**Hand-over note: visit to a group of diagnostic and cell-culture laboratories**

They spin, measure, ship and freeze liquid samples, and want a clear 50 mL conical centrifuge tube with a screw cap. It is delivered sterile and used once. Volume is 20 million a year.

What they need:

- **Filling:** 50 mL, with at least 2 mm of air between the liquid and the closed cap. The mouth is at least 24 mm clear, for pipettes and pouring.
- **Reading:** contents visible from outside. A scale covers 10 to 40 mL in steps of 5 mL or finer, within 5% of the true volume.
- **Their racks and rotors:** the tube alone is 114 to 116 mm long. The tightest holes are 29.8 mm, and the mouths of the pockets stand up to 100 mm above the tip. Pocket cones are 65 to 70 degrees included and 15 to 17 mm high. Racks have a 36 mm pitch.
- **Their capping machines:** these take caps 34 to 35.5 mm across and 12 to 13.5 mm high.
- **Spinning:** 12,500 g when full, in a pocket that carries cone and barrel.
- **Air transport:** no leak with 95 kPa more inside than outside.
- **Gloved hands:** the cap comes off in at most 1.5 turns. After being closed with 600 N mm, it opens with no more than that.
- **Heat, cold and cleaning:** some users autoclave the tube at 121 °C for 15 minutes with the cap loose. Full tubes go into freezers at -80 °C. The outside is wiped with 70% ethanol or dilute bleach.
- **Mass:** at most 15 g empty with the cap, because they pay for freight and for waste by weight.
- **Cost:** they expect us to make tube and cap for under 7 euro cents, before packing. They will not pay extra for a better closure, but a leaking sample would lose us the account.

# The design

**What fifty millilitres weigh at 12,500 g**

The full tube holds about 50 g of liquid, which at 12,500 g presses down with 0.05 × 122,600 = 6.1 kN. At the foot of the barrel, 86 mm below the surface, the pressure is about 10.5 MPa. A free wall of 1.2 mm on a 12.95 mm radius would see 10.5 × 12.95 / 1.2 = 113 MPa, and polypropylene yields near 30. No wall within 15 g can carry that, so the pocket must, and the tube's task is to fit it.

The transport test is mild by comparison. It gives 0.095 × 13.3 / 1.03 = 1.2 MPa at the top of the barrel, where a tick of the scale thins the wall to 1.03 mm, and lifts the cap with 54 N. Strength is not the difficulty there; keeping a seal is.

**A barrel between the pocket and the sample**

The tube is 115 mm long. Its cone is 16.4 mm high and 69.6 degrees included, with a 5.5 mm tip before rounding. The barrel widens from 28.3 to 28.8 mm, which is 0.17 degree of draft a side. At 102 mm it steps out to a 29.3 mm neck, which still passes a 29.8 mm hole.

A 27.3 mm foot would leave the mould more easily, with 0.5 degree of draft. But in a 29.8 mm pocket it would have to swell by 9% before it touched, and polypropylene yields at roughly 10%. The 28.3 mm foot swells by 5%.

The wall is 1.2 mm in the cone and thins to 1.05 mm at the top of the barrel. A 1.5 mm wall would be stiffer in the hand, but the tube would grow from 10 g to about 12.6 g and, with a cap of 2.8 g, break the mass limit.

The bore runs from 25.9 mm above the cone to 26.8 mm near the mouth and never narrows upward. A straight core can leave it, with a quarter degree of draft, and a pipette meets no ledge. The 50 mL level then stands at 102.8 mm.

**One resin for steam, frost and a clear wall**

Polystyrene is clearer and cheap, but softens near 100 °C. Polycarbonate survives the autoclave, but costs too much for a 7-cent product. I take a clarified medical polypropylene, stabilised for sterilising by radiation. It also stands ethanol and dilute bleach.

The cap is of the same polypropylene, coloured teal. Polyethylene would seal more softly, but has too little margin at 121 °C and shrinks differently in the freezer. With one resin, cold takes no squeeze from the joint.

**Closing the mouth without a gasket**

An O-ring or liner would seal well, but adds a third piece and a fitting step to 20 million products, against the cost aim. Sealing on the rim alone costs nothing. Closing with 600 N mm gives roughly 108 N on the rim at a friction of 0.15. The transport pressure takes about half of that, and creep takes more.

So the cap carries a plug: a thin lip hanging 4.5 mm from the roof, 27.1 mm across in a 26.8 mm throat. The lip is sprung inward by 0.15 mm a side, a strain of 1.1% and about 16 MPa at a modulus of 1,400. Inside pressure also spreads it against the throat.

I estimate the force all round at 165 N, still to be tested. The drag is then 165 × 0.15 × 13.4 = 330 N mm. The lip is 0.6 mm thick for that reason. Its stiffness grows roughly with thickness to the power 1.5, so a 1.2 mm lip would drag at about 930 N mm, well over the limit.

A tapered nose and a lead-in 3 mm deep guide the lip. It touches 1.2 mm before the rim stops the cap and has its whole squeeze for the last 0.3 mm.

**A roof that must not lever the lip**

Pressure bulges the roof, and a bulging roof turns the lip inward. A flat 1.2 mm disc with a free edge would tilt by about 0.085 rad at 95 kPa. At the seal, 3 mm below, that is 0.26 mm, more than the 0.15 mm of squeeze. The skirt resists some of this, but I don't rely on it alone. A trough 2 mm deep round a low dome gives the roof depth at nearly the same wall. The dome's crown lies 0.4 mm below the top face, which leaves room for the gate mark.

**Off in a turn and a quarter**

The cap rises 6.25 mm along the thread. One start at 2.5 mm pitch would need 2.5 turns. Two starts give a 5 mm lead and 1.25 turns, and hold the cap on both sides so that it starts square. The lead angle is 3 degrees against a friction angle of 8.5, so the cap stays where it is set.

The ridges are 0.8 mm high with 30 degree flanks. They measure 30.9 mm over the neck and 29.7 mm inside the cap, an overlap of 0.6 mm a side. On opening, the lip lets go 86 degrees from shut, while about a turn of thread still holds the cap as pressure escapes.

Outward from the thread come a 31.3 mm bore, a skirt that thins upward from 1.25 to 1.1 mm, 80 grip ribs 0.3 mm high and a 34.6 mm flange. That fits the capping machines and leaves 1.4 mm between caps in a rack.

**Two moulds and what they ask**

Both pieces are injection moulded. With 32 cavities and a 15 s cycle, a mould gives 7,680 pieces an hour, so 20 million take about 2,600 hours.

The tube is gated at the centre of the tip, so that the flow doesn't push the long core aside. Two slides form the threaded neck and end at the step. The core forms the rim and bore, so no parting line crosses them.

The cap is gated at the dome. An unscrewing core would allow a deeper thread, but it needs a drive and time in every cycle. I strip the warm cap off instead: its ridges stretch by 1.6 / 29.7 = 5.4%, which is why they are low and rounded. The lip has 0.5 degree of draft and no undercut.

**A scale that follows the taper**

Because the bore widens, evenly spaced ticks would be wrong. I place each one from the inside volume, every 2.5 mL from 5 to 45 mL, with long ticks at each 5 mL. A further tick marks 50 mL on the neck, just below the skirt. The ink lies in hollows 0.03 mm deep. The wall should shrink clear of the steel before the cavity is drawn; the first mouldings must show it.

**From mould to bag**

No parts are bought, only resin, colour and ink. The tube is moulded, surface treated, printed and cured. It is then held by the barrel while a torque-limited chuck screws the cap down. Closed tubes are bagged and irradiated.

**Against the brief**

- **Filling:** met. The liquid stands 7.7 mm below the plug, and the bore is nowhere under 25.9 mm above the cone.
- **Reading:** steps met at 2.5 mL, and the clear wall shows the contents. The 50 mL level, which is above the range asked for, stands 1 mm below the closed cap's skirt. Accuracy is to be tested; 5% at 10 mL is 1 mm of height.
- **Racks and rotors:** met. The tube is 115 mm long and at most 29.3 mm across below the cap, the cone lies within the pockets' range, and the skirt ends at 103.8 mm, clear of the pocket's mouth.
- **Capping machines:** met, at 34.6 by 12.4 mm.
- **Spinning:** to be tested. In a straight 29.8 mm pocket the foot must swell by 5% before it touches, about half of what polypropylene bears before it yields, so a closer adapter is safer.
- **Air transport:** to be tested. The barrel's stress is only 1.2 MPa, so tightness decides. Creep in the lip is the weak spot, because it lowers the squeeze in long storage. The tilt of the troughed roof isn't worked out yet; that must be done before release, and the roof stiffened if tilt and creep together use up the lip's 0.15 mm.
- **Gloved hands:** turns met at 1.25. Opening torque is estimated at about 520 N mm just after closing and 430 once creep has halved the load on the rim, to be tested. Both figures hang on the assumed friction of 0.15: at 0.27 the lip's drag alone would reach 600 N mm. The resin's friction on itself must be measured before the moulds are cut, and the lip made thinner if it comes out much higher.
- **Sterilising, autoclave and wiping:** the resin suits all three; to be tested. The cap must lie loose to vent the tube.
- **Freezing full:** missed. 50 mL of water makes 54.5 mL of ice. With a 27.3 mm foot the closed tube would hold only 53.9. It holds 56.1, which clears the ice but squeezes the trapped air from 6.1 to 1.6 mL, about 2.5 bar above the outside at 0 °C, and the closure is meant for 0.95. The limit is 45 mL, which gives about 0.5 bar. Before release the closure must be shown to hold the 2.5 bar, or barrel, mouth and cap be worked out anew for about 59 mL, which keeps the air under 0.95 bar. The model doesn't have that widening. Freezing with 50 mL of water, and knocks at -80 °C, where polypropylene is brittle, are to be tested.
- **Mass:** met, at 13 g.
- **Cost:** not costed. Two pieces, no gasket, one resin and a stripped cap serve it, but resin, machine time, printing and irradiation have still to be priced against the 7 cents.

design.py (build123d, millimetres) builds the pieces and their assembly, and ends with product, the parts list, where each made piece names the folder of its shop programs. Its other words: bodies: what moves as one, the first standing still; joints: a tree, each at 0 in the pose drawn; holds_by: the pair that keeps a setting, or hand, or load; stops: copies that meet at the end of a range; order: each copy with the way it comes from, and how far; show: about six seconds of the product at work; stands: false if it is held, hung or bolted down; comes_out: pulls right out; tube: a soft hose that may be pinched shut; yearly: how many are made in a year; spec: the ratings, loads, sizes and flows of such a product; lead: screwed in along its way.

FILE: design.py
from math import pi, radians, tan

from build123d import *


# Tube; it fits the "tube 50" holes of racks, blocks and rotors
TUBE_H, WALL = 115, 1.2  # to the rim; wall of cone and foot, which thins a little up the barrel
TIP_D, TIP_R = 5.5, 1.2
CONE_H, SHOULDER_R, INSIDE_R = 16.4, 2, 0.8
FOOT_D, BARREL_D = 28.3, 28.8
NECK_D, NECK_Z = 29.3, 102
BORE_D = 26.8  # at the throat, where the plug seals
MOUTH_W, MOUTH_H, RIM_R = 0.5, 3, 0.2  # lead-in down to the throat; it leaves the plug's root free

# Ticks from 5 to 45 mL: ink in round hollows, so shallow that the wall shrinks clear of them in the mould
TICK_ML = [5 + 2.5 * i for i in range(17)]
TICK_ML += [50]  # on the neck, just below the cap's skirt
TICK_FROM, TICK_DEEP = -46, 0.03  # degrees from +x, mm
LONG_TICK, SHORT_TICK = (48, 0.5), (23, 0.3)  # degrees long, mm wide

# Right-hand thread to no standard, shallow and rounded so that the cap strips from its core
PITCH, STARTS, TURNS = 2.5, 2, 1.25
RIDGE_H, RIDGE_W, CREST_R = 0.8, 1.5, 0.25
FLANK, RUN_OUT, START_AT = 30, 15, 45  # degrees
THREAD_Z = 107  # middle of the neck's ridges at their lower ends
LEAD, OPEN = STARTS * PITCH, 360 * TURNS

# Cap
CAP_D, CAP_H, CAP_WALL, FLANGE_H = 34.6, 12.4, 1.2, 1.1
SKIRT_D, SKIRT_DRAFT, EDGE_R = 33.8, 1.5, 1
RIBS, RIB_H, RIB_W, RIB_TOP = 80, 0.3, 0.8, 11.8
CAP_BORE, BORE_DRAFT, SKIRT_LEAD = 31.3, 0.5, 0.4
TROUGH_H, TROUGH_D, TROUGH_FLOOR_D, DOME_D, BLEND_R = 2, 22.4, 20.4, 18.4, 0.4  # trough round the dome
RING_D, RING_FOOT_D = 23.6, 21.6  # the trough's underside, a ring that stiffens the roof
DOME_SUNK = 0.4  # the crown below the top face: room for the gate mark

# The seal: a thin lip hangs free from the roof, so that pressure spreads it against the throat; no undercut
PLUG_H, LIP_WALL, LIP_DRAFT, LIP_ROOT_R = 4.5, 0.6, 0.5, 0.3
NOSE_W, NOSE_H = 0.2, 1.2  # taper at the lip's end
SQUEEZE = 0.3  # the lip over the throat's diameter

ROOF_Z = CAP_H - CAP_WALL
CAP_Z = TUBE_H - ROOF_Z  # closed, the roof bears on the rim and the cap's ridges under the neck's
CAP_THREAD_Z = THREAD_Z - CAP_Z - RIDGE_W + (CAP_BORE - NECK_D) / 2 * tan(radians(FLANK))

# The tube's inside as (r, z): edge of the floor, top of the cone, top of the bore
CONE_SLOPE = (FOOT_D - TIP_D) / 2 / CONE_H
FLOOR = (TIP_D / 2 - WALL * ((1 + CONE_SLOPE**2) ** 0.5 - CONE_SLOPE), WALL)
KNEE = (FOOT_D / 2 - WALL, WALL + (FOOT_D / 2 - WALL - FLOOR[0]) / CONE_SLOPE)
THROAT = (BORE_D / 2, TUBE_H - MOUTH_H)
TAPER = (THROAT[0] - KNEE[0]) / (THROAT[1] - KNEE[1])


def level(ml):
    """The height at which that many millilitres stand in the barrel."""
    (r0, z0), (r1, z1) = FLOOR, KNEE
    cone = pi * (z1 - z0) * (r0**2 + r0 * r1 + r1**2) / 3
    r = (r1**3 + 3 * TAPER * (1000 * ml - cone) / pi) ** (1 / 3)
    return z1 + (r - r1) / TAPER


def corners(sketch, *points):
    """The corners of a half section at these (r, z)."""
    return [sketch.vertices().sort_by_distance((r, z, 0))[0] for r, z in points]


def thread(wall_d, way, z):
    """The ridges that rise from z on a wall: way is 1 outward, -1 inward. Their ends run out into the wall."""
    root = 0.05
    with BuildSketch() as section:
        with Locations((way * (RIDGE_H - root) / 2, 0)):
            Trapezoid(RIDGE_W + 2 * root * tan(radians(FLANK)), RIDGE_H + root, 90 - FLANK, rotation=-90 * way)
        fillet(section.vertices().sort_by(Axis.X)[::way][-2:], CREST_R)

    def at(angle, sunk=0):
        return Rot(Z=angle) * Pos(wall_d / 2 - way * sunk, 0, z + LEAD * angle / 360) * Rot(X=90) * section.face()

    path = Rot(Z=RUN_OUT) * Helix(LEAD, LEAD * (OPEN - 2 * RUN_OUT) / 360, wall_d / 2, (0, 0, z + LEAD * RUN_OUT / 360))
    with BuildPart() as ridge:
        loft([at(0, RIDGE_H), at(RUN_OUT)])
        sweep(at(RUN_OUT), path, is_frenet=True)
        loft([at(OPEN - RUN_OUT), at(OPEN, RIDGE_H)])
    return PolarLocations(0, STARTS, START_AT) * ridge.part


def make_tube():
    tip, shoulder, mouth = (TIP_D / 2, 0), (FOOT_D / 2, CONE_H), (BORE_D / 2 + MOUTH_W, TUBE_H)
    ridges = thread(NECK_D, 1, THREAD_Z)
    with BuildPart() as tube:
        with BuildSketch(Plane.XZ) as section:
            Polygon((0, 0), tip, shoulder, (BARREL_D / 2, NECK_Z), (NECK_D / 2, NECK_Z), (NECK_D / 2, TUBE_H),
                    mouth, THROAT, KNEE, FLOOR, (0, WALL), align=None)
            fillet(corners(section, tip), TIP_R)
            fillet(corners(section, shoulder), SHOULDER_R)
            fillet(corners(section, FLOOR, KNEE), INSIDE_R)
            fillet(corners(section, mouth), RIM_R)
        revolve(axis=Axis.Z)
        for ml in TICK_ML:
            arc, wide = SHORT_TICK if ml % 5 else LONG_TICK
            z = level(ml)
            d = NECK_D if z > NECK_Z else FOOT_D + (BARREL_D - FOOT_D) * (z - CONE_H) / (NECK_Z - CONE_H)
            hollow_r = wide**2 / (8 * TICK_DEEP) + TICK_DEEP / 2
            with BuildSketch(Plane.XZ.rotated((0, 0, TICK_FROM))):
                with Locations((d / 2 - TICK_DEEP + hollow_r, z)):
                    Circle(hollow_r)
            revolve(axis=Axis.Z, revolution_arc=arc, mode=Mode.SUBTRACT)
        add(ridges)
    return tube.part


def make_cap():
    lean, lip_r = tan(radians(LIP_DRAFT)), (BORE_D + SQUEEZE) / 2
    nose_z, floor_z = ROOF_Z - PLUG_H, ROOF_Z - TROUGH_H
    root = (lip_r + lean * MOUTH_H, ROOF_Z)
    shoulder = (root[0] - lean * (PLUG_H - NOSE_H), nose_z + NOSE_H)
    nose, toe = (shoulder[0] - NOSE_W, nose_z), (shoulder[0] - LIP_WALL, nose_z)
    heel = (toe[0] - lean * PLUG_H, ROOF_Z)
    ring, ring_foot = (RING_D / 2, ROOF_Z), (RING_FOOT_D / 2, floor_z)
    groove = (CAP_BORE / 2 - tan(radians(BORE_DRAFT)) * (ROOF_Z - FLANGE_H), ROOF_Z)
    edge = (SKIRT_D / 2 - tan(radians(SKIRT_DRAFT)) * (CAP_H - FLANGE_H), CAP_H)
    brim, trough = (TROUGH_D / 2, CAP_H), (TROUGH_FLOOR_D / 2, CAP_H - TROUGH_H)
    dome, bowl = (DOME_D / 2, CAP_H - TROUGH_H), ((DOME_D - CAP_WALL) / 2, floor_z)
    ridges = thread(CAP_BORE, -1, CAP_THREAD_Z)
    with BuildPart() as rib:
        with Locations(Location((SKIRT_D / 2 + RIB_H - RIB_W / 2, 0, FLANGE_H / 2), (0, -SKIRT_DRAFT, 0))):
            Cylinder(RIB_W / 2, RIB_TOP - FLANGE_H / 2, align=(Align.CENTER, Align.CENTER, Align.MIN))
        chamfer(rib.faces().sort_by(Axis.Z)[-1].edges(), RIB_H)
    with BuildPart() as cap:
        with BuildSketch(Plane.XZ) as section:
            with BuildLine():
                Polyline(bowl, ring_foot, ring, heel, toe, nose, shoulder, root, groove,
                         (CAP_BORE / 2, FLANGE_H), (CAP_BORE / 2 + SKIRT_LEAD, 0), (CAP_D / 2, 0),
                         (CAP_D / 2, FLANGE_H), (SKIRT_D / 2, FLANGE_H), edge, brim, trough, dome)
                crown = Line((0, ROOF_Z - DOME_SUNK), (0, CAP_H - DOME_SUNK))
                TangentArc(crown @ 0, bowl, tangent=(1, 0))
                TangentArc(crown @ 1, dome, tangent=(1, 0))
            make_face()
            fillet(corners(section, edge), EDGE_R)
            fillet(corners(section, brim, trough, dome, bowl, ring_foot, ring, groove), BLEND_R)
            fillet(corners(section, heel, root), LIP_ROOT_R)
        revolve(axis=Axis.Z)
        add(ridges)
        with PolarLocations(0, RIBS):
            add(rib.part)
    return cap.part


if __name__ == "__main__":
    assembly = Compound(children=[
        Location((0, 0, 0)) * make_tube(),  # Tube-1
        Location((0, 0, CAP_Z)) * make_cap(),  # Cap-1
    ])

SEALED = 360 * (PLUG_H - NOSE_H - MOUTH_H) / LEAD  # degrees from shut within which the lip has its whole squeeze
UNSEALED = SEALED + 360 * SQUEEZE / 2 * MOUTH_H / MOUTH_W / LEAD  # and at which it leaves the lead-in
PAIR = ["Cap-1", "Tube-1"]
ON_CAP = {"grip": "Cap-1", "at": [SKIRT_D / 2, 0, CAP_Z + CAP_H / 2]}
TORQUES = "worked from the lip's 165 N at a friction of 0.15; the hand closes with 600 N mm, the top of the usual range"

product = {
    "name": "50 mL conical centrifuge tube with plug-seal screw cap",
    "yearly": 20_000_000,
    "pieces": {
        "Tube": {"folder": "tube", "material": "PP medical", "finish": "clear"},
        # The cap is of the tube's resin, so that it bears the autoclave and keeps its squeeze in the cold
        "Cap": {"folder": "cap", "material": "PP medical", "finish": "#09655f plastic"},
    },
    "bodies": {"tube": ["Tube-1"], "cap": ["Cap-1"]},
    # The self-locking thread, drawn tight against the rim, holds the cap; the plug's lip adds its drag.
    # At the end of the range the thread is free and the cap lifts straight off, which has no joint
    "joints": [{"name": "cap", "type": "screw", "on": "tube", "moves": "cap", "at": [0, 0, TUBE_H], "axis": [0, 0, 1],
                "pitch": LEAD, "range": [0, OPEN], "comes_out": True, "holds_by": PAIR}],
    "stops": [{"joint": "cap", "at": 0, "between": PAIR}],
    "order": [{"put": ["Tube-1"]},
              {"put": ["Cap-1"], "path": [[0, 0, TURNS * LEAD], [0, 0, CAP_H]], "lead": LEAD, "at": [0, 0, TUBE_H]}],
    "show": [{"move": {"cap": OPEN}, "seconds": 3}, {"move": {"cap": 0}, "seconds": 3}],
    "stands": False,  # it is held in a hand, rack or rotor
    "spec": {
        "size": [CAP_D, CAP_D, CAP_Z + CAP_H], "grams": 13,
        "mates": [["Tube-1", "tube 50"]],
        "wetted": PAIR, "meets": ["water", "ethanol", "bleach", "autoclave"],
        "range_c": [-80, 122],  # frozen with 45 mL at most; autoclaved with the cap loose, which vents it
        "rcf": 12500,  # only in a pocket that carries cone and barrel
        "bar": 0.95,
        "loads": [{"in": "Tube-1", "bar": 0.95}],
        "acts": [
            {"act": "tube from hole", "mate": "tube 50 hole", "from": 0, "to": 100, **ON_CAP,
             "by": ["weight"], "source": "worked", "curve": [[0, 0.13], [100, 0.13]]},
            {"act": "screw cap open", "joint": "cap", "from": 0, "to": OPEN, **ON_CAP, "hold": "Tube-1", "by": [PAIR],
             "source": TORQUES, "curve": [[0, 430], [10, 330], [SEALED, 330], [UNSEALED, 10], [OPEN, 5]]},
            {"act": "screw cap close", "joint": "cap", "from": OPEN, "to": 0, **ON_CAP, "hold": "Tube-1", "by": [PAIR],
             "source": TORQUES, "curve": [[OPEN, 5], [UNSEALED, 10], [SEALED, 450], [10, 360], [0, 600]]},
            {"act": "tube into hole", "mate": "tube 50 hole", "from": 100, "to": 0, **ON_CAP,
             "by": ["weight"], "source": "worked", "curve": [[100, -0.13], [0, -0.13]]},
        ],
    },
}
